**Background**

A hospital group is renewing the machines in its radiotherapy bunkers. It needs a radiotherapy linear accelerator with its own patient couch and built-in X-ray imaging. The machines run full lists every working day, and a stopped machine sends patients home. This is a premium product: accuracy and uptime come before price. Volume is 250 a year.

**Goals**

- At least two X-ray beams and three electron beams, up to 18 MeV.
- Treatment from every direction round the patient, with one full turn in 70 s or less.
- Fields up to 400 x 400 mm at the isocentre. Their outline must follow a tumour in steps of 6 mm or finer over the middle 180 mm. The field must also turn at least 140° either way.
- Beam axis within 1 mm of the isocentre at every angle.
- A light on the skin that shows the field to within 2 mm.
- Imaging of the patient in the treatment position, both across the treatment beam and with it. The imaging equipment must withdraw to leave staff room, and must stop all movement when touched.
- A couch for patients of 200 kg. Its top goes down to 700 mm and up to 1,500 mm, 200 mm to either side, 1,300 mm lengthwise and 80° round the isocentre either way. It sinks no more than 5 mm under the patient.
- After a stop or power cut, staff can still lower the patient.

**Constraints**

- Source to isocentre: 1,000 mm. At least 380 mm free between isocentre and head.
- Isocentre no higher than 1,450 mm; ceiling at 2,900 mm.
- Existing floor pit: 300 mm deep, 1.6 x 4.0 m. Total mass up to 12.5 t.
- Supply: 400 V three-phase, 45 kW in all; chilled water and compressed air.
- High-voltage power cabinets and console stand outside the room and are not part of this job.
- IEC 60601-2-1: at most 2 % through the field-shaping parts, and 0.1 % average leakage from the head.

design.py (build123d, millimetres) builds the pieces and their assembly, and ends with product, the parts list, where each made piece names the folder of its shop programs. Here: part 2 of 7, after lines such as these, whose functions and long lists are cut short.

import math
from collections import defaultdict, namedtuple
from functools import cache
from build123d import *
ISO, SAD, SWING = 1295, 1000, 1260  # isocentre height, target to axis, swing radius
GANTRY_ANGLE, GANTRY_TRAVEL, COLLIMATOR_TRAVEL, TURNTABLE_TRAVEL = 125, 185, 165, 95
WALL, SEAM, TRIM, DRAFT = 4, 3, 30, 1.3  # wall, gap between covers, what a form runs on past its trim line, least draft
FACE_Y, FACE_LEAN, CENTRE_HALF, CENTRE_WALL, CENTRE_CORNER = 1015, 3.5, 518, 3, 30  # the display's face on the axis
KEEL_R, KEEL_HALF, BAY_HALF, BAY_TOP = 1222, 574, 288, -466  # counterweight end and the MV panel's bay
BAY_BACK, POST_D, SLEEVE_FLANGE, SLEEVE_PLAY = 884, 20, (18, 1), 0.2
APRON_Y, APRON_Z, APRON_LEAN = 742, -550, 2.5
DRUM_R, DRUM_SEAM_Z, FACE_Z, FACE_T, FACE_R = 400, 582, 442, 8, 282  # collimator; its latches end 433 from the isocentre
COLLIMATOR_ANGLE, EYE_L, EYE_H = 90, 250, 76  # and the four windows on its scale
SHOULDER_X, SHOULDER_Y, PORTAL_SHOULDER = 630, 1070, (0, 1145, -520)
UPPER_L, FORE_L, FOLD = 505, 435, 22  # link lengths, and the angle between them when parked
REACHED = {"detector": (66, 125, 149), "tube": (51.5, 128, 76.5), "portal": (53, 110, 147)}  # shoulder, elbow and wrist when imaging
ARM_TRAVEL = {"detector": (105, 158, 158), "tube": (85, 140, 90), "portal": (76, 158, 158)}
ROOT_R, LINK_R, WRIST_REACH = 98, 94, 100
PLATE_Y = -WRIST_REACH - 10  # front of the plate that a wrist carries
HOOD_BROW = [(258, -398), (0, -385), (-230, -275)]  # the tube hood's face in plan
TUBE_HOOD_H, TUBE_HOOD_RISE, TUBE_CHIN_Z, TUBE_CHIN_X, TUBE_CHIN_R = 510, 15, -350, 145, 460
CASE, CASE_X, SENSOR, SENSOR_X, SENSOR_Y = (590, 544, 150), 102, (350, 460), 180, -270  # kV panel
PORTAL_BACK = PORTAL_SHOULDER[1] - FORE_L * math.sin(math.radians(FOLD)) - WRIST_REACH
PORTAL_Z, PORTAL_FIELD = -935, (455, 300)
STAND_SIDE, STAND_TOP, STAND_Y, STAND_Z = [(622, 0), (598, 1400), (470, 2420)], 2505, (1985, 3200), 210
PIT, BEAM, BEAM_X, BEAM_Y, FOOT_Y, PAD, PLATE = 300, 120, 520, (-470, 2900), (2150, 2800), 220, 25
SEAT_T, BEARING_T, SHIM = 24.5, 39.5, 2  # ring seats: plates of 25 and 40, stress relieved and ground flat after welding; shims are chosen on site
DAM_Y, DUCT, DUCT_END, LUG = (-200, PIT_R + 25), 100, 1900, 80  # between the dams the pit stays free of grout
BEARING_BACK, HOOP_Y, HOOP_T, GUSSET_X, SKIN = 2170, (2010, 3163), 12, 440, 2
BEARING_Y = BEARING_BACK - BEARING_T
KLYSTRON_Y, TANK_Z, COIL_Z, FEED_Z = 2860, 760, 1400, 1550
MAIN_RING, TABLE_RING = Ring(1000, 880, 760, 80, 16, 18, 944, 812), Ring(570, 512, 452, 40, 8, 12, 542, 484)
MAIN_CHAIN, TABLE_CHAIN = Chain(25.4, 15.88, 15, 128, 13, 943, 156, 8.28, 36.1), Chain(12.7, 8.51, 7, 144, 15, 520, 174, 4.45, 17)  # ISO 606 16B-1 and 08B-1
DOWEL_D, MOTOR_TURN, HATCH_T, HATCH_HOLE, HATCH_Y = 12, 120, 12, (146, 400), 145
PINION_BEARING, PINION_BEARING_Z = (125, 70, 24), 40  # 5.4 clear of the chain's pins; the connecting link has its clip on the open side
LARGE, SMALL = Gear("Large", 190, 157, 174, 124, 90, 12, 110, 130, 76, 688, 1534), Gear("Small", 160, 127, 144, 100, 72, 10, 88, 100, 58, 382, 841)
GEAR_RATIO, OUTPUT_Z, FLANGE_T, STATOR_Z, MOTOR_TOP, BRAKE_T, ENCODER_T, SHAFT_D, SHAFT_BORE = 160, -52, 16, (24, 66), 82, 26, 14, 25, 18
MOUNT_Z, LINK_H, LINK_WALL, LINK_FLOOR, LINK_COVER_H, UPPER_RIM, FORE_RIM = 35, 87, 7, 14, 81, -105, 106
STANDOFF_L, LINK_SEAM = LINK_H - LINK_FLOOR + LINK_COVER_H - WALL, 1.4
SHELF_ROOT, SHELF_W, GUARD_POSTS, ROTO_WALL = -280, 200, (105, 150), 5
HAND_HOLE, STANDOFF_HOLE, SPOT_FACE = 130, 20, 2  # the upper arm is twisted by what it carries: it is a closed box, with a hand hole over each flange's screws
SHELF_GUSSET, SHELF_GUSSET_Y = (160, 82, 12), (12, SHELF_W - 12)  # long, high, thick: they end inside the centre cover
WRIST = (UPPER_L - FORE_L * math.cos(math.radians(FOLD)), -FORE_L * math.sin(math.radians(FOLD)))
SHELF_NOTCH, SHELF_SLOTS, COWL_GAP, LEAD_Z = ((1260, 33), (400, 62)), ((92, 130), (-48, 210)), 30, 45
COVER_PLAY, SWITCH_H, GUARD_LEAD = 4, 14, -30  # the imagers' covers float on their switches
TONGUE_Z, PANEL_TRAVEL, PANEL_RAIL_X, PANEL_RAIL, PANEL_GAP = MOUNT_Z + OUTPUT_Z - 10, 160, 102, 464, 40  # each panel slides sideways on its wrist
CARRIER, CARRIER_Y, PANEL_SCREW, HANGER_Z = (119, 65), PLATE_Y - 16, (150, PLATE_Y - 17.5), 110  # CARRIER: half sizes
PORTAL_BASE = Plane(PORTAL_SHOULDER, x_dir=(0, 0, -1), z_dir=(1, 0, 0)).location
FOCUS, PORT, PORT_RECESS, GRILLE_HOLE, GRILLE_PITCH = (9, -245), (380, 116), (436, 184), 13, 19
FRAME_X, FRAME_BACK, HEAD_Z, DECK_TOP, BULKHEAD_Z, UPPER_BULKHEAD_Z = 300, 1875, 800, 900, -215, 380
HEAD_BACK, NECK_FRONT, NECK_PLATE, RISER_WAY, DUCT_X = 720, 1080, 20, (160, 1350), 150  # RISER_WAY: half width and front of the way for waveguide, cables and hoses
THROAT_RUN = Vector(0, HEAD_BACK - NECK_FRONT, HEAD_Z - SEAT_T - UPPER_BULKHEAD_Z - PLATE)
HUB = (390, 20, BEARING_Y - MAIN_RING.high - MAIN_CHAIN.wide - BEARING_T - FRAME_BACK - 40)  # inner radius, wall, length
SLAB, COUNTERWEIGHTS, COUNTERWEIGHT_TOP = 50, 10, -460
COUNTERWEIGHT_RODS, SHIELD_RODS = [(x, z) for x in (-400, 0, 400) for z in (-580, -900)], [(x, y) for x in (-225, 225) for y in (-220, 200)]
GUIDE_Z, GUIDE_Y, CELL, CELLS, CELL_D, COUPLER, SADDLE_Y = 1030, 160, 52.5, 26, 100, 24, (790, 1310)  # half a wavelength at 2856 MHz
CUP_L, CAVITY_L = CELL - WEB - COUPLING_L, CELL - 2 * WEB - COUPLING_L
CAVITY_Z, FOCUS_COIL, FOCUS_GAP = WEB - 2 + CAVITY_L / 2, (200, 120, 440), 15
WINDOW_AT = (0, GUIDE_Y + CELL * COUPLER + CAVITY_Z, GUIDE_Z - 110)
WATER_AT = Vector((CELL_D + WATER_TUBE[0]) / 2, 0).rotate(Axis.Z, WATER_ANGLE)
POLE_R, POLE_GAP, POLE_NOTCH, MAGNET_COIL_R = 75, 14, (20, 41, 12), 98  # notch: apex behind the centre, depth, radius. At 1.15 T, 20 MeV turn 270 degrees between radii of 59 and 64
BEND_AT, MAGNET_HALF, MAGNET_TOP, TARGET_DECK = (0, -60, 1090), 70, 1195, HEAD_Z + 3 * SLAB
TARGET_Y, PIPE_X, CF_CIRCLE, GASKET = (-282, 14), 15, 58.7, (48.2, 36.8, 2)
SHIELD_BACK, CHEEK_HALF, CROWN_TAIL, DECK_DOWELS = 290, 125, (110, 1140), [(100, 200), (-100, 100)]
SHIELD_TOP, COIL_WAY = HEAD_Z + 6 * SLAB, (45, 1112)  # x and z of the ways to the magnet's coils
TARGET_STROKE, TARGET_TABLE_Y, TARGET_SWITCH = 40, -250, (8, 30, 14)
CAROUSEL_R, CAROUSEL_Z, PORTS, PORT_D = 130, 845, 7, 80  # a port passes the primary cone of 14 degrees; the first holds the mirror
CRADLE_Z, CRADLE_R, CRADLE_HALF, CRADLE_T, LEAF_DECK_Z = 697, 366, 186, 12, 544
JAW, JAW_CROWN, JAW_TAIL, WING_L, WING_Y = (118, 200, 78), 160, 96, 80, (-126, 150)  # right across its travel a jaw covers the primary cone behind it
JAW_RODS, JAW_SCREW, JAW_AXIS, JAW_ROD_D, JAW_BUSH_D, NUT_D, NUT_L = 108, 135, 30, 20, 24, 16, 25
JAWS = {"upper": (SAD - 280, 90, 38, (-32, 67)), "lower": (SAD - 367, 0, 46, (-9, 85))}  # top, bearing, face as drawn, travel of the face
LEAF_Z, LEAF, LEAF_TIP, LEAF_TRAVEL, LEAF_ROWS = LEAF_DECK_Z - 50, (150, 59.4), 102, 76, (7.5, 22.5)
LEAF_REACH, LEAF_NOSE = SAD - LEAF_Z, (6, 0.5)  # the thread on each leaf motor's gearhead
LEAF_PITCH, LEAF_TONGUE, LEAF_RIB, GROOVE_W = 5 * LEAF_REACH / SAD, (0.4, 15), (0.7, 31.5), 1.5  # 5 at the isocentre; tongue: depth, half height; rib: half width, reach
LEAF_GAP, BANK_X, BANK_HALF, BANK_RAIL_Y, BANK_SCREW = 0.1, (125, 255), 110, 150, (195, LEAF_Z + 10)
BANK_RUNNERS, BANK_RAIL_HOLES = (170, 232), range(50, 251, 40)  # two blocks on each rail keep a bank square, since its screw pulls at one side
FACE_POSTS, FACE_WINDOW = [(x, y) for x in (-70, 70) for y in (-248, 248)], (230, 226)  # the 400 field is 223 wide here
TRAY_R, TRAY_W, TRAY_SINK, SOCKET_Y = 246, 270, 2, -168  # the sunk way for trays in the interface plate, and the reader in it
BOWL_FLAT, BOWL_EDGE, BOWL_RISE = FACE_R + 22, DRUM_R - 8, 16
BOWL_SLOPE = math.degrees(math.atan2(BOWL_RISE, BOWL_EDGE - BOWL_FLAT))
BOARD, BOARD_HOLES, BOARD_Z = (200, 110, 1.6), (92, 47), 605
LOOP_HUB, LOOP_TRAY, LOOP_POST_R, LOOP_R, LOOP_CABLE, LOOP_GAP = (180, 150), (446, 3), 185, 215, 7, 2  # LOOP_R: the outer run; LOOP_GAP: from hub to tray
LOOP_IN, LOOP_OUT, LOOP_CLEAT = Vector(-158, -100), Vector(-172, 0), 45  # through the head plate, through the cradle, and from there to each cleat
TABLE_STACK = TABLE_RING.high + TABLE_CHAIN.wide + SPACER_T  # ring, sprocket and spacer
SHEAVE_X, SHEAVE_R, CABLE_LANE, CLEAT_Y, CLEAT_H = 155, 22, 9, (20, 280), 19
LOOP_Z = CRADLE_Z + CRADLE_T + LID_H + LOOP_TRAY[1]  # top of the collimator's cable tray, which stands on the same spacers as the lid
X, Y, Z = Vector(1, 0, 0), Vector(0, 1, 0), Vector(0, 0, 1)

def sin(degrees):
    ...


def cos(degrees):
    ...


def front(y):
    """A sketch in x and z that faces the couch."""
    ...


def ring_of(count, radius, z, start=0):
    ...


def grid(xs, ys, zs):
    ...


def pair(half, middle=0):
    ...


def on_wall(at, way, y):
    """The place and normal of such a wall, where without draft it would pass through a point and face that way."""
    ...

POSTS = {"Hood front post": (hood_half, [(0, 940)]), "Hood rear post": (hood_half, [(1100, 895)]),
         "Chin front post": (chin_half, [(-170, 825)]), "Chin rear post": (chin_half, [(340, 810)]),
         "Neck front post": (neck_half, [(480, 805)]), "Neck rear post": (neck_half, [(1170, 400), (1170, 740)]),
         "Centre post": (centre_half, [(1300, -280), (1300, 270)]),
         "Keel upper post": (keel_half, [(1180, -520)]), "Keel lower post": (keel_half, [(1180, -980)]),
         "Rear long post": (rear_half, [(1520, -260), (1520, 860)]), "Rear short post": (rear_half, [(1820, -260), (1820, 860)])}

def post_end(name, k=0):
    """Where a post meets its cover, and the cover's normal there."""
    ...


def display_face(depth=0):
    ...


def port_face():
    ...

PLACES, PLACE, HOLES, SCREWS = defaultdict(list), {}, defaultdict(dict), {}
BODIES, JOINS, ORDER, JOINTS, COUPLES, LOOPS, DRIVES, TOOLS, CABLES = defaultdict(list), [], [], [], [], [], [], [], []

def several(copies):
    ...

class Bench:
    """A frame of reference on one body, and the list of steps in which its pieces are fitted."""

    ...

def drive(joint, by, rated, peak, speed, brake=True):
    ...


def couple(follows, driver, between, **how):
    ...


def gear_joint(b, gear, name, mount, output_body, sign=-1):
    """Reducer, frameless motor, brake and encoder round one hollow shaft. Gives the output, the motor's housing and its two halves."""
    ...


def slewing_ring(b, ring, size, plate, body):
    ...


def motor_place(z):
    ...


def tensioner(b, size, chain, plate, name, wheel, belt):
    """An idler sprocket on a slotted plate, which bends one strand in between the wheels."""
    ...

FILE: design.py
def table_drive(b, name, plate):
    """The ring, chain and worm gearmotor that collimator and turntable share; z points away from the plate that carries them."""
    inner = slewing_ring(b, TABLE_RING, "Table", plate, name)
    motor = b.on(motor_place(-SEAT_T))
    unit = motor.aside() if name == "turntable" else motor  # in the pit it hangs from a hatch, and lifts out with it
    if unit is not motor:
        hatch = unit.put("Motor hatch", Pos(0, 0, SEAT_T))
        unit.step([unit.copy("Motor spacer", Pos(at)) for at in grid(pair(58), pair(40), [0])], -Z)
    case, shaft = unit.step([unit.copy("Table gearmotor"), unit.copy("Table gearmotor shaft", Rot(0, 0, -MOTOR_TURN), name + " pinion")], -Z, 100)
    unit.screw("Cap", 8, 25 if unit is motor else 45, grid(pair(58), pair(40), [-10]), -Z, case, plate if unit is motor else hatch)
    if unit is not motor:
        motor.bring("turntable drive", unit)
        motor.screw("Cap", 8, 25, grid(pair(HATCH_HOLE[0] / 2 + 13), (20, 320), [SEAT_T + HATCH_T]), Z, hatch, plate)
    pinion = b.put("Table pinion", Pos(0, TABLE_CHAIN.apart, TABLE_RING.high), body=name + " pinion", press=shaft)
    wheel = b.put("Table sprocket", Pos(0, 0, TABLE_RING.high), body=name)
    chain = b.put("Table chain", Pos(0, 0, TABLE_RING.high), "wound")
    tensioner(b, "Table", TABLE_CHAIN, plate, name, wheel, chain)
    spacer = b.put("Table spacer", Pos(0, 0, TABLE_RING.high + TABLE_CHAIN.wide), body=name)
    motor.joint(name + " pinion", "hinge")
    couple(name + " pinion", name, (pinion, wheel), belt=chain)
    UNITS[name] = motor
    drive(name, (case, shaft), 330, 660, 9 if name == "collimator" else 3)  # 0.64 N m x 100 x 0.55 x 144 / 15

    def bolt_table(bench, plates, thick):
        length, radius = round(thick + 48, -1), TABLE_RING.inner_circle / 2
        bench.screw("Cap", 8, length, ring_of(TABLE_RING.bolts, radius, TABLE_STACK + thick, 180 / TABLE_RING.bolts), Z, [*several(plates), spacer, wheel], inner)
        bench.dowel(DOWEL_D, length, ring_of(2, radius, TABLE_STACK + thick), Z, [*several(plates), spacer, wheel], inner)

    return bolt_table


def fit_case(b, piece, at, plate, travel=150, then=()):
    """A bought unit in a case with two mounting lugs. then: further moves on the way out."""
    here = b.on(at)
    case, here.case = here.put(piece, way=[Z * travel, *then] if then else Z, travel=travel), piece
    length, width, _ = CASES[piece]
    here.screw("Cap", 5, 12, grid(pair(length / 2 + 8), pair(width / 2 - 12) if width > 100 else [0], [3]), Z, case, plate, then=then and [Z * travel, *then])
    return here


def earth_stud(key, b, plate):
    """A screw that holds nothing but an earth lead's lug."""
    b.screw("Button", 6, 16, [(0, 0, 0)], Z, [], plate)
    UNITS[key + " earth"] = b


CASES = {"Drive supply": (300, 200, 90), "Control supply": (215, 115, 75), "Drive contactor": (90, 60, 90), "Servo amplifier": (110, 76, 30),
         "Junction box": (300, 120, 60), "Gun pulser": (215, 115, 60), "Inlet panel": (260, 120, 60), "Microwave driver": (420, 260, 90), "Heat exchanger": (480, 190, 100), "Water tank": (260, 200, 420), "Water pump": (300, 170, 200),
         "Safety relay": (110, 76, 60), "Signal panel": (215, 115, 50), "Terminal box": (110, 76, 30), "Lowering battery": (150, 70, 70), "Gas unit": (240, 200, 120), "High voltage box": (200, 100, 180),
         "Field light": (110, 76, 50), "Interlock unit": (215, 115, 50), "Water monitor": (160, 70, 120), "Water manifold": (260, 90, 70), "Steering supply": (215, 90, 60),
         "Shunt regulator": (110, 76, 36)}
SOCKETS, SOCKET_H = 9, 6


def socket(piece, k):
    length, width, height = CASES[piece]
    return (k - SOCKETS // 2) * length / (SOCKETS + 1), width / 2 - 12, height


room = Bench(Pos(0, 0, PIT), "stand", ORDER)  # the base frame stands on the bunker's slab; the room's floor is poured round it, flush with the floor disc
gantry = room.on(Pos(0, 0, ISO) * Rot(0, GANTRY_ANGLE, 0), "gantry")
collimator = gantry.on(Rot(0, 0, COLLIMATOR_ANGLE), "collimator")
HEAD_UP, TREATING = {"gantry": -GANTRY_ANGLE}, 480  # and the lift that brings a patient to the isocentre
UNITS = {}  # the bench of each electric unit, for its cables


def lay_base():
    """Base frame in the pit, and the stand's frame on its four feet; all MIG welded."""
    pit_plate = room.put("Pit plate")
    beams = [room.put("Base beam", Pos(x, 0, BEAM / 2 - PIT), X * x / BEAM_X, 900, weld=pit_plate) for x in pair(BEAM_X)]
    for y in FOOT_Y:
        room.put("Base tie", Pos(0, y, BEAM / 2 - PIT), weld=beams)
    room.put("Base tie", Pos(0, DAM_Y[0], BEAM / 2 - PIT), -Y, 700, weld=beams)
    room.put("Cable duct", Pos(0, 0, BEAM / 2 - PIT), weld=room.put("Pit dam", way=Y, weld=beams))
    for x, beam in zip(pair(BEAM_X + BEAM / 2 + LUG / 2), beams):  # the frame is levelled on these screws before it is grouted
        for y in (BEAM_Y[0] + LUG / 2, BEAM_Y[1] - LUG / 2 - PAD):
            room.screw("Set", 16, 60, [(x, y, 60 - PIT)], Z, [], room.put("Levelling lug", Pos(x, y, 30 - PIT), X * x / abs(x), weld=beam))
    walls = [room.put("Pit wall", Rot(0, 0, turn), weld=pit_plate) for turn in (0, 180)]
    room.put("Floor ring", weld=walls)
    feet = [(x, y) for x in pair(BEAM_X) for y in FOOT_Y]
    pads = [room.put("Base pad", Pos(x, y, -PLATE - SHIM), weld=room.put("Base pedestal", Pos(x, y, BEAM - PIT), weld=beams[x > 0])) for x, y in feet]
    b = room.aside()
    floor = b.put("Stand floor")
    soles = [b.put("Sole plate", Pos(x, y), -Z, weld=b.put("Stand leg", Pos(x, y, PLATE), -Z, weld=floor)) for x, y in feet]
    wall = b.put("Bearing plate", weld=floor)
    for x in (GUSSET_X, -GUSSET_X - PLATE):
        b.put("Stand gusset", Pos(x, 0, 0), travel=1800, weld=[floor, wall])
    hoops = [b.put("Stand hoop", Pos(0, y, 0), travel=2400, weld=floor) for y in HOOP_Y]
    for x in pair(435):
        b.put("Roof tie", Pos(x, 0, 2390), weld=hoops)
    shims = room.step([room.copy("Sole shim", Pos(x, y, -SHIM)) for x, y in feet])
    room.bring("stand frame", b)
    for (x, y), sole, shim, pad in zip(feet, soles, shims, pads):  # jacked and shimmed until the gantry's axis is level and meets the turntable's
        room.screw("Set", 16, 60, grid([x], pair(88, y), [60 - SHIM]), Z, shim, sole)
        room.screw("Cap", 16, 50, grid(pair(88, x), pair(88, y), [PLATE]), Z, [sole, shim], pad)


def lay_gantry_frame():
    axis = room.on(Plane((0, BEARING_Y, ISO), x_dir=-X, z_dir=-Y).location)  # y points down to the pinion
    inner = slewing_ring(axis, MAIN_RING, "Main", "Bearing plate-1", "gantry")
    room.joint("gantry", "hinge", (0, BEARING_Y - 40, ISO), Y, pair(GANTRY_TRAVEL, -GANTRY_ANGLE))
    motor = UNITS["gantry"] = room.on(Plane((0, BEARING_BACK, ISO - MAIN_CHAIN.apart), x_dir=X, z_dir=Y).location)
    motor.joint("gantry pinion", "hinge")
    output, _, halves = gear_joint(motor, LARGE, "gantry pinion", "Bearing plate-1", "gantry pinion")
    turning = motor.on(body="gantry pinion")
    hub = turning.put("Pinion hub", Pos(0, 0, OUTPUT_Z) * Rot(180, 0, 0), -Z)
    turning.screw("Cap", 12, 30, ring_of(6, LARGE.output_circle / 2, OUTPUT_Z - 14), -Z, hub, output)
    small = axis.on(Pos(0, MAIN_CHAIN.apart, MAIN_RING.high), "gantry pinion")
    fixed = axis.on(Pos(0, MAIN_CHAIN.apart, 0))  # a bearing beside the pinion takes the chain's pull off the reducer; it centres its housing
    housing = fixed.put("Pinion housing")
    fixed.step([fixed.copy("Pinion bearing outer", Pos(0, 0, PINION_BEARING_Z), press=housing), fixed.copy("Pinion bearing inner", Pos(0, 0, PINION_BEARING_Z), "gantry pinion", press=hub)])
    fixed.screw("Cap", 10, 35, ring_of(8, 96, 20), Z, housing, "Bearing plate-1")
    pinion = small.put("Main pinion")
    small.screw("Cap", 10, 35, ring_of(6, 24, MAIN_CHAIN.wide), Z, pinion, hub)
    wheel = axis.put("Main sprocket", Pos(0, 0, MAIN_RING.high), body="gantry")
    chain = axis.put("Main chain", Pos(0, 0, MAIN_RING.high), "wound")  # each chain is laid round its wheels and closed with its link
    tensioner(axis, "Main", MAIN_CHAIN, "Bearing plate-1", "gantry", wheel, chain)
    couple("gantry pinion", "gantry", (pinion, wheel), belt=chain)
    seats = lambda z: grid([-110], pair(40), [z])
    stands = motor.screw("Standoff", 6, 12, seats(0), Z, [], "Bearing plate-1", piece="Link standoff")
    shelf = motor.put("Switch plate", Pos(0, 0, STANDOFF_L))
    motor.screw("Button", 6, 16, seats(STANDOFF_L + 6), Z, shelf, stands)
    switch, _ = motor.step([motor.copy("Gantry limit switch"), turning.copy("Gantry limit shaft", glue=hub)], Z, 250)  # retaining compound
    motor.screw("Cap", 5, 12, grid(pair(40), [0], [STANDOFF_L + 12]), Z, switch, shelf)
    drive("gantry", halves, 4000, 8000, 6)  # 600 W at 1575 rpm is 3.6 N m, x 160 x 0.75 x 128 / 13, less the chain's loss
    b = gantry.aside()  # MIG welded
    back = b.put("Back plate")
    flange = b.put("Hub flange", way=Y, weld=b.put("Hub drum", front(FRAME_BACK + 40 + HUB[2]).location, Y, weld=back))
    sides = [b.put("Side plate", Pos(x, 0, 0), X * x / abs(x), weld=back) for x in (FRAME_X, -FRAME_X - PLATE)]
    b.put("Lower bulkhead", way=-Y, travel=600, weld=sides)
    bulkhead, deck = [b.put(piece, way=way, travel=600, weld=[*sides, back]) for piece, way in (("Upper bulkhead", -Y), ("Guide deck", Z))]
    web = b.put("Neck web", way=-Z, weld=[*sides, deck])
    head = b.put("Head plate", way=-Z, travel=600, weld=[*sides, web])
    slope = Plane((0, NECK_FRONT, UPPER_BULKHEAD_Z + PLATE), x_dir=-X, z_dir=THROAT_RUN.cross(X))
    b.put("Throat plate", slope.location, -slope.z_dir, weld=[*sides, head, bulkhead])  # corner to corner at both ends, the vees filled
    walls = [b.put("Bay wall", Pos(x, 0, 0), -Y, 600, weld=plate) for x, plate in zip((FRAME_X, -FRAME_X - PLATE), sides)]
    for name, (_, spots) in POSTS.items():
        for k in range(len(spots)):
            for hand, plate in zip((1, -1), walls if name.startswith("Keel") else sides):
                at, out = (Vector(hand * v.X, v.Y, v.Z) for v in post_end(name, k))
                across = X * hand - out * abs(out.X)
                b.put(name, Plane(at, x_dir=across if across.length > 1e-6 else Y, z_dir=out).location, X * hand, weld=plate)
    gantry.bring("gantry frame", b, -Y)
    axis.on(body="gantry").screw("Cap", 16, 100, ring_of(MAIN_RING.bolts, MAIN_RING.inner_circle / 2, 24), -Z, [inner, wheel], flange, sink=20)
    axis.on(body="gantry").dowel(DOWEL_D, 120, ring_of(2, MAIN_RING.inner_circle / 2, 0.05 * MAIN_RING.high, 180 / MAIN_RING.bolts), -Z, [inner, wheel], flange)
    axis.put("Gantry scale", way=-Z, body="gantry", glue=inner)


def tie_rods(b, piece, length, seats, out, slabs, plate, then=()):
    """M20 studs that stand in a plate, and their nuts on the last slab."""
    b.screw("Stud", 20, length, [Vector(at) + out * 22 for at in seats], out, slabs, plate, piece=piece, then=then)
    b.step([b.copy("Stud nut", Plane(at, z_dir=out).location) for at in seats], [out * 30, *then])


def lay_beam_line():
    b = gantry
    slabs = [b.put("Counterweight slab", Pos(0, FRAME_BACK - SLAB * k, 0), -Z, 800) for k in range(COUNTERWEIGHTS)]
    tie_rods(b, "Counterweight stud", SLAB * COUNTERWEIGHTS + 60, [(x, FRAME_BACK - SLAB * COUNTERWEIGHTS, z) for x, z in COUNTERWEIGHT_RODS], -Y, slabs, "Back plate-1")
    chamber = b.put("Ion chamber", Pos(0, 0, HEAD_Z))
    b.screw("Cap", 5, 20, ring_of(3, 74, HEAD_Z + 6, 90), Z, chamber, "Head plate-1")
    index = b.on(Pos(0, -CAROUSEL_R, HEAD_Z))
    case, flange = index.step([index.copy("Carousel gearmotor"), index.copy("Carousel flange", body="carousel")])
    index.screw("Cap", 5, 20, grid(pair(35), pair(35), [6]), Z, case, "Head plate-1")
    index.joint("carousel", "hinge", span=(-180, 180))
    drive("carousel", (case, flange), 4, 9, 60)
    wheel = b.on(Pos(0, -CAROUSEL_R, CAROUSEL_Z), "carousel")
    disc = wheel.put("Carousel")
    wheel.screw("Button", 5, 16, ring_of(3, 17, 10), Z, disc, flange)
    for k in range(PORTS):
        port = wheel.on(Rot(0, 0, 360 * k / PORTS) * Pos(0, CAROUSEL_R, 10))
        piece, thick = ("Field mirror", 3) if k == 0 else ("Flattening filter", 3) if k in (1, PORTS - 1) else ("Scattering foil", 0.5)
        port.screw("Button", 3, 8, grid(pair(PORT_D / 2 + 6), [0], [thick]), Z, port.put(piece), disc)
    shields = [b.put("Carousel shield", Pos(0, 0, HEAD_Z + SLAB * k)) for k in (0, 1)]
    yoke = b.aside()
    deck = yoke.put("Target shield", Pos(0, 0, TARGET_DECK - SLAB))
    cheeks = [yoke.put("Magnet cheek", Pos(0, BEND_AT[1], 0) * Rot(0, 0, turn), weld=deck) for turn in (0, 180)]
    tip = yoke.on(Pos(0, -CAROUSEL_R, TARGET_DECK))
    tip.screw("Button", 4, 10, grid(pair(14), [0], [4]), Z, tip.put("Light tip"), deck)
    cone = yoke.put("Primary collimator", Pos(0, 0, TARGET_DECK))
    yoke.screw("Sunk", 8, 70, ring_of(4, 55, TARGET_DECK + 40, 45), Z, cone, deck)
    slide, table = yoke.step([yoke.copy("Target slide", Pos(0, 0, TARGET_DECK)), yoke.copy("Target table", Pos(0, 0, TARGET_DECK), "target")])
    yoke.screw("Cap", 5, 30, grid(pair(14), [-360], [TARGET_DECK + 20]), Z, slide, deck, sink=14)
    yoke.joint("target", "slide", (0, TARGET_TABLE_Y, TARGET_DECK + 34), -Y, (0, TARGET_STROKE))
    for y in (TARGET_TABLE_Y, TARGET_TABLE_Y - TARGET_STROKE):  # in and out: each closes within 1 of its end
        seat = yoke.on(Pos(-25, y, TARGET_DECK + 22))
        seat.screw("Cap", 3, 14, grid([-TARGET_SWITCH[0]], pair(9), [0]), -X, seat.put("Target switch", way=-X, travel=30), slide)
    drive("target", (slide, table), 100, 120, 100, False)  # 16 bore at 5 bar
    moving = yoke.on(body="target")
    bar = moving.aside()
    holder = bar.put("Target bar")
    bar.put("Target button", Pos(0, 0, SAD - 4), braze=holder)
    bar.put("Target pipe", way=Y, braze=holder)
    moving.bring("target", bar)
    moving.screw("Cap", 5, 20, grid([0], (-270, -230), [SAD + 4]), Z, holder, table)
    core = yoke.aside()
    bend = core.put("Bend chamber", Pos(BEND_AT))
    faces = [Plane(Vector(BEND_AT) + X * hand * POLE_GAP / 2, x_dir=Y - Z, z_dir=X * hand).location for hand in (1, -1)]
    poles = [core.on(face).put("Magnet pole", weld=bend) for face in faces]
    for face, pole in zip(faces, poles):
        core.on(face).put("Magnet coil", glue=pole)
    yoke.bring("magnet core", core)
    for face, pole, cheek in zip(faces, poles, cheeks):
        yoke.on(face).screw("Sunk", 10, 80, grid([-32], pair(30), [MAGNET_HALF - POLE_GAP / 2 + SLAB]), Z, cheek, pole)
    bridge = yoke.put("Magnet bridge")
    for x, cheek in zip((95, -95), cheeks):
        yoke.screw("Sunk", 12, 35, grid([x], pair(45, BEND_AT[1]), [MAGNET_TOP + 20]), Z, bridge, cheek)
    b.bring("bend magnet", yoke)
    b.dowel(16, 180, [(x, y, TARGET_DECK + 10) for x, y in DECK_DOWELS], Z, [deck, *shields], "Head plate-1")  # with the target on the collimator's axis
    shields += [deck, *[b.put("Magnet shield", Pos(0, 0, TARGET_DECK + SLAB * k)) for k in range(3)]]
    tie_rods(b, "Shield stud", 6 * SLAB + 45, [(x, y, SHIELD_TOP) for x, y in SHIELD_RODS], Z, shields, "Head plate-1")
    UNITS["lamp"] = fit_case(b, "Field light", Pos(-215, 0, SHIELD_TOP) * Rot(0, 0, 90), shields[-1])  # outside the shield: its bulb is changed with the hood off
    for hand, plate in ((1, "Side plate-1"), (-1, "Side plate-2")):
        slabs = [b.put("Guide shield", Pos(hand * (FRAME_X - SLAB * (k + 0.5)), 0, 0)) for k in range(3)]
        tie_rods(b, "Guide shield stud", 3 * SLAB + 45, grid([hand * (FRAME_X - 3 * SLAB)], (420, 1200), [990]), X * -hand, slabs, plate, [Z * 300])

def lay_microwaves():
    """From the klystron in the stand through the rotary joint on the axis to the guide in the neck."""
    hub = room.aside()
    bridge = hub.put("Joint bridge")
    trough, reel = hub.step([hub.copy("Windup trough", Pos(0, 0, ISO) * Rot(0, 90, 0)), gantry.copy("Windup reel")], -Y)
    hub.screw("Cap", 8, 25, grid(pair(45), [BEARING_BACK + 15], pair(280, ISO)), Y, bridge, trough)
    hub.screw("Cap", 5, 30, grid(pair(15), [BEARING_BACK + 15], [ISO + 363]), Y, bridge, hub.put("Scale reader", Pos(0, 0, ISO), -Y))
    room.bring("cable wind-up", hub, Y, 400)
    dog = gantry.put("Windup driver", way=-Y, travel=1300)
    gantry.screw("Cap", 8, 25, grid([0], [FRAME_BACK - 8], (-310, -395, -425)), -Y, dog, [reel, "Back plate-1", "Back plate-1"], then=[Y * -1300])
    room.screw("Cap", 10, 35, grid(pair(35), [BEARING_BACK + 15], pair(515, ISO)), Y, bridge, "Bearing plate-1")
    fixed, turning = room.step([room.copy("Rotary joint", Pos(0, 0, ISO)), gantry.copy("Rotary joint rotor")], Y, 400)
    room.screw("Cap", 8, 25, grid(pair(45), [BEARING_BACK + 27], pair(85, ISO)), Y, fixed, bridge)

    def flange(b, at, out, through, into, count=8, circle=120.65):
        face = b.on(Plane(at, x_dir=Y if out == X else X, z_dir=out).location)
        for x, y, z in ring_of(count, circle / 2, 10, 180 / count):
            aside = X * math.copysign(60, x)
            face.screw("Cap", 6, 20, [(x, y, z)], Z, through, into, then=[*[Z * 16] * (circle == CF_CIRCLE), aside, Y * -1300 * out.Y] if out.Y else [aside, Z * 220, aside * 7] if out == -Z else [Vector(x, y) * 1.4])

    def gasket(b, at, out):
        b.put("Copper gasket", Plane(at, z_dir=out).location, out, 10)

    tank = room.put("Pulse tank", Pos(0, KLYSTRON_Y, STAND_Z), Y, 700)
    room.screw("Cap", 12, 30, grid(pair(325), pair(200, KLYSTRON_Y), [STAND_Z + 10]), Z, tank, "Stand floor-1")
    coil = room.put("Klystron solenoid", Pos(0, KLYSTRON_Y, TANK_Z), Y, 700)
    room.on(Pos(0, KLYSTRON_Y, TANK_Z)).screw("Cap", 12, 30, ring_of(4, 225, 15, 45), Z, coil, tank)
    tube = room.put("Klystron", Pos(0, KLYSTRON_Y, COIL_Z), Z, 1900)
    room.on(Pos(0, KLYSTRON_Y, COIL_Z)).screw("Cap", 10, 35, ring_of(4, 135, 15, 45), Z, tube, coil)
    bend = room.put("Stand waveguide", way=Z, travel=1300)
    flange(room, (0, 2260, ISO), Y, bend, fixed)
    circulator = room.put("Circulator", Pos(0, 0, FEED_Z), Z, 1100)
    flange(room, (0, 2500, FEED_Z), -Y, bend, circulator)
    flange(room, (0, 2720, FEED_Z), -Y, circulator, tube)
    b = gantry
    feed = b.put("Gantry waveguide", travel=1300)
    flange(b, (0, 1860, 0), -Y, feed, turning)
    shims = b.step([b.copy("Saddle shim", Pos(0, y, DECK_TOP)) for y in SADDLE_Y])  # they bring the guide in line with the bend chamber
    saddles = [b.put("Guide saddle", Pos(0, y, 0)) for y in SADDLE_Y]
    for y, saddle, shim in zip(SADDLE_Y, saddles, shims):
        b.screw("Cap", 8, 40, grid(pair(115), [y], [DECK_TOP + 20]), Z, [saddle, shim], "Guide deck-1")
    line = b.on(Plane((0, GUIDE_Y, GUIDE_Z), x_dir=X, z_dir=Y).location)
    guide, sections, cells = line.aside(), (line.aside(), line.aside()), []
    mouth = last = sections[0].put("Exit flange")
    for k in range(CELLS):  # vacuum brazed in two sections, which are then TIG welded together, tuned and baked
        section = sections[2 * k >= CELLS]
        cells.append(section.put("Coupler cell" if k == COUPLER else "Guide cell", Pos(0, 0, CELL * k), travel=20, **{"weld" if 2 * k == CELLS else "braze": last}))
        last = section.put("Coupling disc" if k < CELLS - 1 else "Buncher plug", Pos(0, 0, CELL * k + CUP_L), travel=40, braze=cells[-1])
    end = sections[1].put("Gun flange", Pos(0, 0, CELL * CELLS), travel=20, braze=last)
    window = Bench(b.frame, b.body, sections[1].steps).put("Microwave window", way=-Z, braze=cells[COUPLER])
    for name, section in zip(("front", "rear"), sections):
        guide.bring(name + " guide section", section, travel=20)
    for hand in (1, -1):  # out and back along every cell, so that all are equally warm
        guide.put("Guide pipe", Pos(hand * WATER_AT.X, 0, 0), X * hand, 60, solder=cells[::5])  # silver solder, by torch
    for y in SADDLE_Y[::-1]:
        coil = guide.on(Pos(0, 0, y - GUIDE_Y - FOCUS_GAP - FOCUS_COIL[2]))  # it passes the guide and its seam with 2 all round
        coil.put("Coil potting", way="poured", glue=[coil.put("Focus coil", way=-Z, travel=1200), cells[int((y - GUIDE_Y - 250) / CELL)]])
    gasket(guide, (0, 0, CELL * CELLS + 20), Z)
    gun = guide.put("Electron gun", Pos(0, 0, CELL * CELLS + 20))
    flange(guide, (0, 0, CELL * CELLS + 20), Z, gun, end, 6, CF_CIRCLE)
    for turn, piece in ((0, "Ion pump"), (180, "Roughing valve")):  # once the bend chamber is bolted on, a turbo pump on the valve takes both down until the ion pump starts
        port = guide.on(Rot(0, 0, turn) * Pos(70, 0, CELL * CELLS + 110))
        gasket(port, (0, 0, 0), X)
        flange(port, (0, 0, 0), X, port.put(piece, way=X), gun, 6, CF_CIRCLE)
    gasket(b, (0, GUIDE_Y - 20, GUIDE_Z), Y)
    b.bring("accelerating guide", guide, [Y * 3, Z * 300])
    flange(b, (0, GUIDE_Y - 20, GUIDE_Z), -Y, "Bend chamber-1", mouth, 6, CF_CIRCLE)
    flange(b, WINDOW_AT, -Z, feed, window)
    for y, saddle in zip(SADDLE_Y, saddles):
        cap = b.put("Guide cap", Pos(0, y, 0), clamp=cells[int((y - GUIDE_Y) / CELL)])
        b.screw("Cap", 8, 40, grid(pair(82), [y], [GUIDE_Z + 21]), Z, cap, saddle)
    b.screw("Cap", 16, 160, grid(pair(95), [SHIELD_BACK - 38], [SHIELD_TOP - 10]), Z, b.put("Drift shield"), "Target shield-1")
    crown = b.put("Crown shield")
    for hand, cheek in ((1, "Magnet cheek-1"), (-1, "Magnet cheek-2")):
        b.screw("Sunk", 10, 80, grid([hand * (MAGNET_HALF + SLAB)], pair(108, BEND_AT[1]), [MAGNET_TOP - 25]), X * hand, cheek, crown)


def lay_plant():
    right, left = (lambda y, z, hand=hand: Plane((hand * (GUSSET_X + PLATE), y, z), x_dir=Y, z_dir=X * hand).location for hand in (1, -1))
    for key, piece, at, plate in (("inlet", "Inlet panel", right(2880, 330), "Stand gusset-1"), ("supply", "Drive supply", right(2820, 620), "Stand gusset-1"),
                                  ("control", "Control supply", right(2400, 330), "Stand gusset-1"), ("contactor", "Drive contactor", right(2450, 620), "Stand gusset-1"),
                                  ("stand amplifier", "Servo amplifier", right(2450, 850), "Stand gusset-1"),
                                  ("fuses", "Junction box", right(2720, 830), "Stand gusset-1"), ("relay", "Safety relay", right(2450, 1000), "Stand gusset-1"),
                                  ("signals", "Signal panel", right(2690, 980), "Stand gusset-1"), ("gas", "Gas unit", left(2870, 690), "Stand gusset-2"),
                                  ("high voltage", "High voltage box", Pos(40, 2550, STAND_Z), "Stand floor-1"),
                                  ("driver", "Microwave driver", left(2480, 900), "Stand gusset-2"), ("exchanger", "Heat exchanger", left(2600, 420), "Stand gusset-2"),
                                  ("tank", "Water tank", Pos(290, 2380, STAND_Z) * Rot(0, 0, 90), "Stand floor-1"), ("pump", "Water pump", Pos(-290, 2390, STAND_Z) * Rot(0, 0, 90), "Stand floor-1")):
        UNITS[key] = fit_case(room, piece, at, plate)
    UNITS["interlock"] = fit_case(room, "Interlock unit", Plane((GUSSET_X, 2680, 1010), x_dir=-Y, z_dir=-X).location, "Stand gusset-1", then=[X * -800])
    UNITS["monitor"] = fit_case(room, "Water monitor", Plane((GUSSET_X, 2470, 830), x_dir=Z, z_dir=-X).location, "Stand gusset-1", then=[Y * 900])
    for key, y in (("stand", 2690), ("to gantry", 2620), ("to couch", 2570)):
        earth_stud(key, room.on(right(y, 420)), "Stand gusset-1")
    earth_stud("gantry", gantry.on(Pos(230, 1760, BULKHEAD_Z + PLATE)), "Lower bulkhead-1")
    for key, x in (("left amplifier", -190), ("right amplifier", 190)):
        UNITS[key] = fit_case(gantry, "Servo amplifier", Pos(x, 1560, BULKHEAD_Z + PLATE) * Rot(0, 0, 90), "Lower bulkhead-1")
    UNITS["junction"] = fit_case(gantry, "Junction box", Pos(0, 1720, BULKHEAD_Z + PLATE), "Lower bulkhead-1")
    UNITS["pulser"] = fit_case(gantry, "Gun pulser", Pos(-160, 1290, BULKHEAD_Z + PLATE), "Lower bulkhead-1")
    UNITS["head junction"] = fit_case(gantry, "Junction box", Pos(0, 1205, UPPER_BULKHEAD_Z + PLATE), "Upper bulkhead-1", 180, [Y * 315, X * 600])  # through the side plate's window
    for key, piece, hand in (("manifold", "Water manifold", 1), ("steering", "Steering supply", -1)):
        UNITS[key] = fit_case(gantry, piece, Pos(240 * hand, 1520, UPPER_BULKHEAD_Z + PLATE) * Rot(0, 0, 90 * hand), "Upper bulkhead-1", 200, [Y * -400])


def lead_screw(b, name, wall, lug, rated, piece="Upper lead screw", nut_body=None, travel=220):
    """A gearmotor outside a wall at x, whose screw runs in a nut that is pressed into the lug."""
    case, screw, nut = b.step([b.copy("Screw gearmotor"), b.copy(piece, body=name + " screw"), b.copy("Lead nut", Pos(lug[1] - CRADLE_HALF, 0, 0), nut_body or name, press=lug[0])], X, travel)
    b.screw("Button", 4, 10, grid([CRADLE_T + 4], [0], pair(21)), X, case, wall, then=[X * 300])
    b.joint(name + " screw", "hinge", axis=X)
    couple(name + " screw", name, (screw, nut), ratio=-180, unit=True)  # lead 2
    drive(name, (case, screw), rated, 2 * rated, 6, False)  # the screw locks itself
    UNITS[name] = b


def leaf_bank():
    """Place, piece and motor height of a bank's sixty leaves: ten wide, forty narrow, ten wide. They fan out from the target."""
    near, far = LEAF_ROWS
    wide = [(21 + 2 * k, "wide leaf", far * (-1) ** k) for k in range(10)]
    narrow = [(k - 19.5, "outer slot leaf" if k % 4 in (1, 2) else "inner slot leaf", (near, far, -far, -near)[k % 4]) for k in range(40)]
    row = [(-n, piece, -z) for n, piece, z in wide[::-1]] + narrow + wide
    return [(LEAF_REACH * math.sinh(n * LEAF_PITCH / LEAF_REACH), ("low " * (z < 0) + piece).capitalize(), z) for n, piece, z in row]


def leaf_lean(y):
    return math.degrees(math.atan2(y, LEAF_REACH))


def leaf_screw(z):
    """The screw's place in a leaf's section; the inner rows lie in the tongue."""
    return LEAF_TONGUE[0] * (abs(z) < LEAF_TONGUE[1]), z


def leaf_grooves(way):
    """y and bottom z of the groove for each leaf's rib, in the roof (1) or the floor (-1)."""
    half, reach = LEAF_RIB
    leans = [(y, leaf_lean(y)) for y, _, _ in leaf_bank()]
    return [(y - way * reach * sin(lean), LEAF_Z + way * (reach * cos(lean) + half * abs(sin(lean)) + 0.05)) for y, lean in leans]


def loop_lead():
    """The cable's way under the head plate: from its hole, along y, to the tangent on the hub."""
    bearing = math.atan2(LOOP_IN.Y, LOOP_IN.X) - math.acos((LOOP_HUB[0] + LOOP_CABLE) / 2 / LOOP_IN.length)
    return Pos(LOOP_IN + Z * (HEAD_Z - SEAT_T)) * Rot(0, 0, math.degrees(bearing)) * Rot(180, 0, 0), math.degrees(bearing)


def lay_cable_loop(cradle, plate):
    """Hub and cleat under the head plate; cleat and tray on the cradle."""
    foot, head = LOOP_Z + LOOP_GAP, "Head plate-1"
    gantry.screw("Cap", 4, 50, ring_of(3, sum(LOOP_HUB) / 4, foot, 30), -Z, gantry.put("Cable hub", Pos(0, 0, foot), -Z), head)
    seats = UNITS["loop cleats"] = gantry.on(loop_lead()[0] * Pos(0, LOOP_CLEAT)), cradle.on(Pos(LOOP_OUT) * Pos(0, LOOP_CLEAT, CRADLE_Z + CRADLE_T))
    for seat, into in zip(seats, (head, plate)):
        seat.screw("Sunk", 4, 30, grid(pair(22), [0], [CLEAT_H]), Z, seat.put("Cable cleat"), into)
    posts = ring_of(4, LOOP_POST_R, LOOP_Z, 45)
    cradle.step([cradle.copy("Lid spacer", Pos(x, y, CRADLE_Z + CRADLE_T)) for x, y, _ in posts])
    cradle.screw("Sunk", 4, 30, posts, Z, cradle.put("Cable tray", Pos(0, 0, LOOP_Z - LOOP_TRAY[1])), plate)


def lay_collimator(bolt_table):
    gantry.joint("collimator", "hinge", (0, 0, HEAD_Z - SEAT_T - 20), Z, pair(COLLIMATOR_TRAVEL, -COLLIMATOR_ANGLE))
    b = collimator.aside()
    top = b.put("Cradle plate")
    walls = {turn: b.put("Upper jaw wall" if turn % 180 else "Lower jaw wall", Rot(0, 0, turn), -Z, weld=top) for turn in (0, 180, 90, 270)}
    lay_cable_loop(b, top)
    collimator.bring("cradle", b, -Z)
    bolt_table(gantry.on(Pos(0, 0, HEAD_Z - SEAT_T) * Rot(0, 180, 0), "collimator"), top, CRADLE_T)
    b = collimator
    for tier, (z, bearing, face, (shut, wide)) in JAWS.items():
        z -= JAW[2]
        group, jaws = b.on(Rot(0, 0, bearing)).aside(), []
        for k in (1, 2):
            half = group.on(Rot(0, 0, 180 * (k - 1)) * Pos(face, 0, z), f"{tier} jaw {k}")
            jaws.append(half.put("Jaw", way=X))
            half.step([half.copy("Jaw bush", Pos(0, y, JAW_AXIS), press=jaws[-1]) for y in pair(JAW_RODS)], X, 100)
        rods = group.step([group.copy("Jaw rod", Pos(0, y, z + JAW_AXIS)) for y in pair(JAW_RODS)], X, 400)
        b.bring(tier + " jaws", group, -Z)
        for k, jaw in zip((1, 2), jaws):
            turn, name = bearing + 180 * (k - 1), f"{tier} jaw {k}"
            half = b.on(Rot(0, 0, turn))
            half.screw("Cap", 6, 25, grid([CRADLE_HALF + CRADLE_T], pair(JAW_RODS), [z + JAW_AXIS]), X, walls[turn], rods[::3 - 2 * k])
            half.joint(name, "slide", (face + 40, 0, z + JAW_AXIS), X, (shut - face, wide - face))
            lead_screw(half.on(Pos(CRADLE_HALF, JAW_SCREW, z + JAW_AXIS) * Rot(-45, 0, 0)), name, walls[turn], (jaw, face + WING_L - NUT_L), 600, tier.capitalize() + " lead screw")
    scales = []
    for turn, wall in walls.items():
        quarter = b.on(Rot(0, 0, turn))
        face = UNITS[f"board {turn}"] = quarter.on(Plane((CRADLE_HALF + CRADLE_T + 80, 0, BOARD_Z), x_dir=Y, z_dir=X).location)
        corners = lambda z: grid(pair(BOARD_HOLES[0]), pair(BOARD_HOLES[1]), [z])
        stands = face.screw("Standoff", 3, 6, corners(-80), Z, [], wall, piece="Board standoff", then=[Y * -400])
        face.put("Driver board", way=[Z * 20, Y * -400])
        scales.append((face, stands[::2]))  # the lower two carry the scale
        face.screw("Button", 3, 8, corners(BOARD[2])[1::2], Z, [], stands[1::2], then=[Z * 90, Y * -400])
    unit = b.aside()  # the multileaf collimator
    deck = unit.put("Leaf deck")
    hangers = [unit.put("Drive hanger", Rot(0, 0, turn), -Z, weld=deck) for turn in (0, 180)]
    for letter, turn, hanger in zip("AB", (0, 180), hangers):
        name, half, middle = "leaf bank " + letter, unit.on(Rot(0, 0, turn)), sum(BANK_X) / 2
        half.joint(name, "slide", (middle, 0, LEAF_DECK_Z - 10), X, (-LEAF_TIP, 0))
        blocks = []
        for y in pair(BANK_RAIL_Y):
            rail, *two = half.step([half.copy("Bank rail", Pos(0, y, LEAF_DECK_Z)), *[half.copy("Bank runner", Pos(x, y, LEAF_DECK_Z), name) for x in BANK_RUNNERS]], -Z)
            for xs in (BANK_RAIL_HOLES[:3], BANK_RAIL_HOLES[3:]):
                half.screw("Cap", 3, 14, grid(xs, [y], [LEAF_DECK_Z - 5]), -Z, rail, deck, sink=5)
            half.steps[-1]["aside"] = {runner: half.way(X * -LEAF_TIP) for runner in two}  # the blocks are run off the last holes
            blocks += [(x, y, runner) for x, runner in zip(BANK_RUNNERS, two)]
        moving = UNITS[name + " leaves"] = half.on(body=name)
        bank = moving.aside()
        roof = bank.put("Bank roof")
        lug = bank.put("Bank lug", way=-Z, weld=roof)
        cheeks = [bank.put("Bank cheek", Pos(0, y, 0), -Z) for y in pair(BANK_HALF + 10)]
        floor, back = bank.put("Bank floor", way=-Z), bank.put("Leaf motor plate", way=X)
        backing = bank.put("Bank backing")
        for y, cheek in zip(pair(BANK_HALF + 10), cheeks):
            bank.screw("Sunk", 4, 30, grid(pair(40, middle), [y], [LEAF_Z + 46]), Z, [backing, roof], cheek)
            bank.screw("Sunk", 4, 16, grid(pair(40, middle), [y], [LEAF_Z - 38]), -Z, floor, cheek)
            bank.screw("Cap", 4, 20, grid([BANK_X[1] + 6], [y], pair(15, LEAF_Z)), X, back, cheek)
        for k, (y, piece, z) in enumerate(leaf_bank(), 1):
            leaf, fan = f"leaf {letter}{k}", bank.on(Pos(0, y, LEAF_Z) * Rot(leaf_lean(y), 0, 0))
            motor, nut = fan.copy("Leaf motor", Pos(BANK_X[1] + 6, *leaf_screw(z))), fan.copy("Leaf nut", Pos(LEAF_TIP + LEAF[0], *leaf_screw(z)), leaf)
            fan.put(piece, Pos(LEAF_TIP, 0, 0), -X, 160, body=leaf, glue=nut)
            bank.step([motor, nut], X, 110)  # its nose screws into the plate
            fan.joint(leaf, "slide", (LEAF_TIP + LEAF[0], 0, z), X, (-LEAF_TRAVEL, 0))
            drive(leaf, (motor, nut), 15, 30, 13, False)  # 16:1 on a screw of 1.5 pitch; 25 mm/s at the isocentre
        bank.screw("Cap", 4, 50, grid([BANK_X[1] + 41], pair(BANK_HALF + 10), [LEAF_Z]), X, [bank.put("Leaf amplifier", way=X), back], cheeks, sink=15)
        bank.screw("Cap", 4, 20, grid([BANK_X[0] - 12], pair(105), [LEAF_Z + 40]), -X, bank.put("Leaf sensor", way=-X), backing)
        moving.bring(name, bank, -Z)
        for x, y, runner in blocks:
            moving.screw("Button", 3, 8, grid(pair(12.5, x), pair(12.5, y), [LEAF_Z + 30]), -Z, roof, runner)
        lead_screw(half.on(Pos(CRADLE_HALF, *BANK_SCREW)), name, hanger, (lug, BANK_X[0]), 600, "Bank lead screw")
    posts = unit.step([unit.copy("Face post", Pos(x, y, LEAF_DECK_Z)) for x, y in FACE_POSTS], -Z)
    unit.screw("Cap", 6, 20, [(x, y, LEAF_DECK_Z + 10) for x, y in FACE_POSTS], Z, deck, posts)
    b.bring("multileaf collimator", unit, -Z)
    for turn in (90, 270):
        b.on(Rot(0, 0, turn)).screw("Cap", 6, 25, grid([CRADLE_HALF + CRADLE_T / 2], (-100, 0, 100), [LEAF_DECK_Z]), -Z, deck, walls[turn])
    skirt = b.put("Collimator skirt", way=-Z)
    b.screw("Button", 5, 12, ring_of(6, CRADLE_R - 8, CRADLE_Z - WALL, 30), -Z, skirt, top)
    for face, stands in scales:
        stands = face.screw("Standoff", 3, 8, corners(BOARD[2])[::2], Z, [], stands, piece="Board standoff", then=[Z * 60, Y * -400])
        plate = face.put("Scale plate", Pos(0, 0, BOARD[2] + 80), -Y, 400)
        face.screw("Button", 3, 8, corners(BOARD[2] + 83)[::2], Z, plate, stands, then=[Y * -400])
    bowl = b.put("Collimator bowl", way=-Z)
    for turn in range(60, 360, 90):
        seat = b.on(Rot(0, 0, turn) * Pos(BOWL_FLAT, 0, FACE_Z + FACE_T) * Rot(0, 180 - BOWL_SLOPE, 0) * Pos(-20, 0, 0))
        seat.hole(bowl, (0, 0, 0), Z, 8, 8, "clear", 0)
        seat.put("Guard stud", travel=15, glue=bowl)
    ring = b.aside()
    plate = ring.put("Interface plate")
    film = ring.put("Crosshair window")
    ring.screw("Button", 3, 8, grid(pair(100), pair(135), [FACE_Z + FACE_T + 2]), Z, film, plate)
    for turn in (0, 180):
        half = ring.on(Rot(0, 0, turn))
        half.screw("Sunk", 6, 16, grid([250], pair(60), [FACE_Z - 8]), -Z, half.put("Accessory guide", way=-Z), plate)
        half.screw("Button", 4, 10, grid([195], pair(30), [FACE_Z - 3]), -Z, half.put("Accessory latch", Pos(195, 0, FACE_Z), -Z), plate)
    ring.screw("Sunk", 3, 10, grid(pair(23), pair(13, SOCKET_Y), [FACE_Z + TRAY_SINK]), -Z, plate, ring.put("Accessory socket", Pos(0, SOCKET_Y, FACE_Z)))
    ring.screw("Cap", 5, 12, [(0, TRAY_R - 22, FACE_Z + TRAY_SINK)], -Z, [], plate)  # its head stops a tray
    b.bring("interface ring", ring, -Z)
    b.screw("Sunk", 6, 20, [(x, y, FACE_Z) for x, y in FACE_POSTS], -Z, plate, posts)
    for x, y in FACE_POSTS:  # the posts' spigots pass the bowl, so that the plate is clamped on metal
        b.hole(bowl, (x, y, FACE_Z), -Z, 12, 25, "clear")
    TOOLS.append({"on": plate, "at": b.point((0, 0, FACE_Z)), "payload_kg": 15})


def screw_cover(cover, word, hands=(1, -1)):
    """A cover's sleeves and screws, into the posts whose names begin with that word."""
    for name, (_, spots) in POSTS.items():
        for k in range(len(spots) * name.startswith(word)):
            for hand in hands:
                at, out = (Vector(hand * v.X, v.Y, v.Z) for v in post_end(name, k))
                post = f"{name}-{2 * k + 1 + (hand < 0)}"
                if word == "Centre":  # light, and behind the patient
                    gantry.screw("Button", 6, 16, [at + out * CENTRE_WALL], out, cover, post)
                    continue
                gantry.hole(cover, at + out * WALL, out, 8, 16, "clear")
                gantry.put("Cover sleeve", Plane(at, z_dir=out).location, out, 20)
                gantry.screw("Button", 6, 16, [at + out * (WALL + SLEEVE_PLAY + SLEEVE_FLANGE[1])], out, [], post)


def lay_front_covers():
    b = gantry
    display = b.put("Position display", way=-Y)
    b.screw("Cap", 6, 20, grid(pair(130), [1130], [BULKHEAD_Z + PLATE + 6]), Z, display, "Lower bulkhead-1")
    neck = b.aside()
    cover = neck.put("Neck cover")
    neck.put("Port blank", way=-Y, glue=cover)
    b.bring("neck cover", neck, [Z * -40, Y * -2000])
    screw_cover(cover, "Neck")
    screw_cover(b.put("Chin cover", way=-Z), "Chin")
    centre = b.aside()
    cover = centre.put("Centre cover")
    for piece in ("Display window", "Dial glass"):
        centre.put(piece, display_face().location, -Y, glue=cover)
    b.bring("centre cover", centre, -Y, 500)
    screw_cover(cover, "Centre")


def standoff_spots(length, elbow):
    return [elbow + (length / 2 - elbow) / abs(length / 2 - elbow) * reach for reach in (*GUARD_POSTS, length - 105)]


def link_cover(b, piece, link, length, elbow):
    """A link's cover on three standoffs, and beyond the elbow the collision paddle on two sprung switches; z points from the rim to the cover."""
    spots = standoff_spots(length, elbow)
    stands = b.screw("Standoff", 6, 12, grid(spots, [0], [LINK_FLOOR - LINK_H]), Z, [], link, piece="Link standoff")
    cover = b.put(piece, travel=90)
    b.screw("Button", 6, 16, [(spots[2], 0, LINK_COVER_H)], Z, cover, stands[2])
    switches = b.screw("Standoff", 6, 12, grid(spots[:2], [0], [LINK_COVER_H]), Z, cover, stands, piece="Guard switch")
    b.hole(cover, (spots[1], GUARD_LEAD, LINK_COVER_H), Z, 4, 2 * WALL, "clear")
    guard = b.put("Elbow guard", Pos(elbow, 0, LINK_COVER_H + SWITCH_H) * Rot(0, 0, 180 * (elbow == 0)), travel=30)
    b.screw("Sunk", 6, 20, grid(spots[:2], [0], [LINK_COVER_H + SWITCH_H + 12]), Z, guard, switches)
    UNITS[b.body + " guard"] = (b, *spots[:2])


def lay_arm(base, name, hand, plate, spans):
    """Shoulder, elbow and wrist, built on the bench. hand: whether the parked upper arm points along +x or -x."""
    upper_body, fore_body = name + " upper arm", name + " forearm"
    b = base.aside()
    flip = Pos(0, 0, MOUNT_Z - PLATE / 2) * Rot(0, 90 - 90 * hand, 0)
    shelf = b.put("Shoulder shelf", flip)
    foot = b.put("Shoulder foot", flip, X * -hand, weld=shelf)
    for y in SHELF_GUSSET_Y:
        b.put("Shelf gusset", Pos(0, y, MOUNT_Z - PLATE) * Rot(0, 0, 90 - 90 * hand), -Z, weld=[shelf, foot])
    upper = b.on(Rot(0, 0, 90 - 90 * hand), upper_body)
    fore = upper.on(Pos(UPPER_L, 0, 0) * Rot(0, 0, 180 + hand * FOLD), fore_body)
    wrist = b.on(Pos(hand * WRIST[0], WRIST[1], 0), name)
    b.joint(name + " shoulder", "hinge", axis=Z * -hand, span=(0, spans[0]), moves=upper_body)
    upper.joint(name + " elbow", "hinge", (UPPER_L, 0, 0), Z * hand, (0, spans[1]), fore_body, after={name + " shoulder": REACHED[name][0]})
    fore.joint(name + " wrist", "hinge", (FORE_L, 0, 0), Z * -hand, (0, spans[2]), name, after={name + " shoulder": REACHED[name][0], name + " elbow": REACHED[name][1]})
    shoulder, can, halves = gear_joint(b.on(Pos(0, 0, MOUNT_Z)), LARGE, name + " shoulder", shelf, upper_body, hand)
    drive(name + " shoulder", halves, LARGE.rated, LARGE.peak, 10)
    cowl = b.put("Motor cowl", Pos(0, 0, MOUNT_Z) * Rot(0, 0, 90 + COWL_GAP / 2))
    for way in (X, -X):
        b.screw("Sunk", 3, 10, [way * (LARGE.flange / 2 + 3) + Z * (MOUNT_Z + FLANGE_T + 5)], way, cowl, can)
    link = upper.put("Upper arm", Pos(0, 0, UPPER_RIM), -Z)
    heads = MOUNT_Z + OUTPUT_Z - 1 - LINK_FLOOR + SPOT_FACE
    upper.screw("Cap", 12, 30, ring_of(6, LARGE.output_circle / 2, heads), -Z, link, shoulder, sink=SPOT_FACE)
    group = fore.aside()
    forearm = group.put("Forearm", Pos(0, 0, FORE_RIM) * Rot(180, 0, 0))
    outputs = {}
    for joint, x, body, sign in (("elbow", 0, upper_body, hand), ("wrist", FORE_L, name, hand)):
        outputs[joint], _, halves = gear_joint(group.on(Pos(x, 0, MOUNT_Z)), SMALL, f"{name} {joint}", forearm, body, sign)
        drive(f"{name} {joint}", halves, SMALL.rated, SMALL.peak, 15)
        turn_output(outputs[joint], -hand * FOLD)
    UNITS[name + " amplifier"] = fit_case(group, "Servo amplifier", Pos(240, 0, MOUNT_Z - 2), forearm)
    link_cover(group.on(Pos(0, 0, FORE_RIM)), "Forearm cover", forearm, FORE_L, 0)
    fore.bring(fore_body, group)
    upper.on(Pos(UPPER_L, 0, 0)).screw("Cap", 10, 35, ring_of(6, SMALL.output_circle / 2, heads), -Z, link, outputs["elbow"], sink=SPOT_FACE)
    link_cover(upper.on(Pos(0, 0, UPPER_RIM) * Rot(180, 0, 0)), "Upper arm cover", link, UPPER_L, UPPER_L)
    base.bring(name + " arm", b, X * hand if name != "portal" else -Y, 700)
    for z, then in zip(pair(65, MOUNT_Z - PLATE / 2), ([Z * -50], ())):  # the lower two come in between the gussets
        base.screw("Cap", 16, 50, grid([hand * SHELF_ROOT], (40, 160), [z]), X * hand, foot, plate, then=then)
    UNITS[name] = (base, upper, fore, wrist)
    return Bench(wrist.frame, name, base.steps), outputs["wrist"], hand


def hang(load, wrist, output, hand, piece="Panel tongue", reach=CARRIER_Y):
    """What an arm carries is built on its wrist plate, and then bolted to the wrist."""
    b, z = wrist.aside(), TONGUE_Z - 10
    tongue = b.put(piece, Pos(0, 0, z))
    b.put("Wrist grommet", Pos(0, 0, z), -Z, 40, press=tongue)
    load(b, lambda back: b.screw("Sunk", 8, 30, grid((-66, -22, 22, 66), [reach - 10], [TONGUE_Z]), -Y, back, tongue))
    wrist.bring(wrist.body, b, -Y)
    wrist.screw("Cap", 10, 35, ring_of(6, SMALL.output_circle / 2, z), -Z, tongue, output, then=[X * 700 * hand])


def turn_output(copy, degrees):
    """A reducer's output flange stands at the angle of the link that it carries."""
    piece, _, number = copy.rpartition("-")
    PLACE[copy] = PLACES[piece][int(number) - 1] = PLACE[copy] * Rot(0, 0, degrees)


def cover_switches(b, rows, plate):
    """Four sprung switches at a plate's rim; rows: the way of a wall, and two spots on it. Gives what screws the cover to them."""
    benches = UNITS[b.body + " switches"] = [b.on(Plane(at, x_dir=Y.cross(way), z_dir=way).location) for way, spots in rows for at in spots]
    switches = []
    for seat in benches:
        switches.append(seat.put("Cover switch", way=-Y, travel=20))
        seat.screw("Sunk", 4, 16, grid(pair(6), [SWITCH_H / 2 + 10], [-28]), Y, plate, switches[-1])

    def fasten(cover):
        at, out = on_wall((0, 0, 0), Z, SWITCH_H / 2)
        for seat, switch in zip(benches, switches):
            seat.screw("Button", 5, 16, [at], out, cover, switch)

    return fasten


def load_tube(b, fasten):
    back = b.put("Tube plate", way=-Y)
    fasten(back)
    float_cover = cover_switches(b, [(way, grid([x], [PLATE_Y - SWITCH_H / 2], pair(145, TUBE_HOOD_RISE))) for x, way in ((HOOD_BROW[2][0], -X), (HOOD_BROW[0][0], X))], back)
    tube = b.put("Xray tube", Pos(FOCUS), -Y)
    b.screw("Cap", 8, 25, grid(pair(50, FOCUS[0]), [-WRIST_REACH], (-170, 210)), Y, back, tube)
    blades = b.put("Blade collimator", Pos(FOCUS), X)
    b.screw("Button", 6, 16, grid([FOCUS[0] + 96], pair(30, FOCUS[1]), pair(165)), X, blades, tube)
    cover = b.aside()
    hood = cover.put("Tube hood")
    port = cover.on(port_face().location)
    port.put("Port frame", Pos(0, 0, -WALL), X, 300, glue=hood)
    for turn in (0, 180):
        ear = port.on(Rot(0, 0, turn) * Pos(PORT_RECESS[1] / 2 + 22, 0))
        ear.screw("Button", 4, 10, grid([5], pair(32), [-WALL]), -Z, hood, ear.put("Filter catch"), then=[Z * -30])
    b.bring("tube hood", cover, -Y, 400)
    float_cover(hood)
    TOOLS.append({"on": tube, "at": b.point((*FOCUS, 0)), "payload_kg": 1})  # the clip-on filter


def panel_slide(wrist, back, fasten, middle):
    """The back plate runs on two rails across a carrier that is fast to the wrist; motor, board and flat panel ride on the plate."""
    arm, name = wrist.body, wrist.body + " lateral"
    b = UNITS[arm + " panel"] = wrist.on(body=arm + " panel")
    wrist.joint(name, "slide", (0, PLATE_Y - 10, TONGUE_Z), Z, pair(PANEL_TRAVEL), b.body, after={f"{arm} {joint}": angle for joint, angle in zip(("shoulder", "elbow", "wrist"), REACHED[arm])})
    blocks = {}
    for x in pair(PANEL_RAIL_X):
        track = b.on(Plane((x, PLATE_Y, TONGUE_Z), x_dir=Z, z_dir=Y).location)
        rail, *two = track.step([track.copy("Panel rail"), *[track.copy("Panel runner", Pos(z, 0, 0), arm) for z in pair(35)]], -Z)
        track.screw("Cap", 3, 14, grid((-200, -160, -120, -80, 80, 120, 160, 200), [0], [-5]), -Z, rail, back, sink=5)
        blocks |= {(x, z): runner for z, runner in zip(pair(35, TONGUE_Z), two)}
    frame = wrist.aside()
    carrier = frame.put("Panel carrier")
    lug = frame.put("Carrier lug", way=X, weld=carrier)
    wrist.bring(arm + " carrier", frame, -Y)
    for (x, z), runner in blocks.items():
        wrist.screw("Cap", 3, 14, grid(pair(12.5, x), [CARRIER_Y - 10], pair(12.5, z)), -Y, carrier, runner)
    fasten(carrier)
    hanger = b.put("Panel hanger", way=-Y)
    b.screw("Sunk", 4, 16, grid(pair(13, PANEL_SCREW[0]), [-WRIST_REACH], [HANGER_Z + CRADLE_T / 2]), Y, back, hanger)
    lead_screw(b.on(Plane((*PANEL_SCREW, HANGER_Z), x_dir=Z, z_dir=X).location), name, hanger, (lug, CRADLE_HALF + TONGUE_Z - CARRIER[1] - HANGER_Z), 400, "Panel lead screw", arm, 420)
    face = UNITS[arm + " board"] = b.on(Plane((255, PLATE_Y - 10, 0), x_dir=Z, z_dir=-Y).location)
    corners = lambda z: grid(pair(BOARD_HOLES[0]), pair(BOARD_HOLES[1]), [z])
    stands = face.screw("Standoff", 3, 6, corners(-10), Z, [], back, piece="Short standoff")
    face.put("Driver board")
    face.screw("Button", 3, 8, corners(BOARD[2]), Z, [], stands)
    seats = grid((middle, middle + 150), [-WRIST_REACH], pair(205))
    b.step([b.copy("Panel spacer", Plane((x, PLATE_Y, z), z_dir=-Y).location) for x, _, z in seats], -Y)
    panel = b.put("Flat panel", Pos(middle, PLATE_Y - PANEL_GAP, 0), -Y)
    b.screw("Sunk", 6, PANEL_GAP + 20, seats, Y, back, panel)
    return b, panel


def load_detector(wrist, fasten):
    back = wrist.put("Detector plate", way=-Y, body="detector panel")
    b, panel = panel_slide(wrist, back, fasten, SENSOR_X)
    float_cover = cover_switches(b, [(way, grid(pair(240, CASE_X), [PLATE_Y - SWITCH_H / 2], [way.Z * CASE[1] / 2])) for way in (-Z, Z)], back)
    case = b.put("Detector case", way=-Y)
    float_cover(case)
    b.put("Sensor cover", way=-Y, glue=case)
    TOOLS.append({"on": panel, "at": b.point((SENSOR_X, SENSOR_Y, 0)), "payload_kg": 1})


def load_portal(wrist, fasten):
    b = Bench(gantry.frame, "portal panel", wrist.steps)
    back = b.put("Portal plate", way=-Y)
    _, panel = panel_slide(wrist, back, fasten, PORTAL_SHOULDER[2] - WRIST[0] - PORTAL_Z)
    float_cover = cover_switches(b, [(way, grid([way.X * (BAY_HALF - 7)], [PORTAL_BACK - 10 - SWITCH_H / 2], (-600, -1050))) for way in (-X, X)], back)
    float_cover(b.put("Portal case", way=-Y))
    TOOLS.append({"on": panel, "at": b.point((0, APRON_Y + 20, PORTAL_Z)), "payload_kg": 1})

def lay_imagers():
    """Each panel goes from the isocentre to 800 beyond it. It is centred on the beam from 175 to 630, and further in or out up to 300 nearer the gantry"""
    wrists = [lay_arm(gantry.on(Pos(hand * SHOULDER_X, SHOULDER_Y, 0)), name, hand, plate, ARM_TRAVEL[name]) for name, hand, plate in (("detector", 1, "Side plate-1"), ("tube", -1, "Side plate-2"))]
    base = gantry.on(PORTAL_BASE)
    hang(load_portal, *lay_arm(base, "portal", 1, "Lower bulkhead-1", ARM_TRAVEL["portal"]))
    lay_front_covers()
    hang(load_detector, *wrists[0])
    hang(load_tube, *wrists[1], "Wrist plate", -WRIST_REACH)
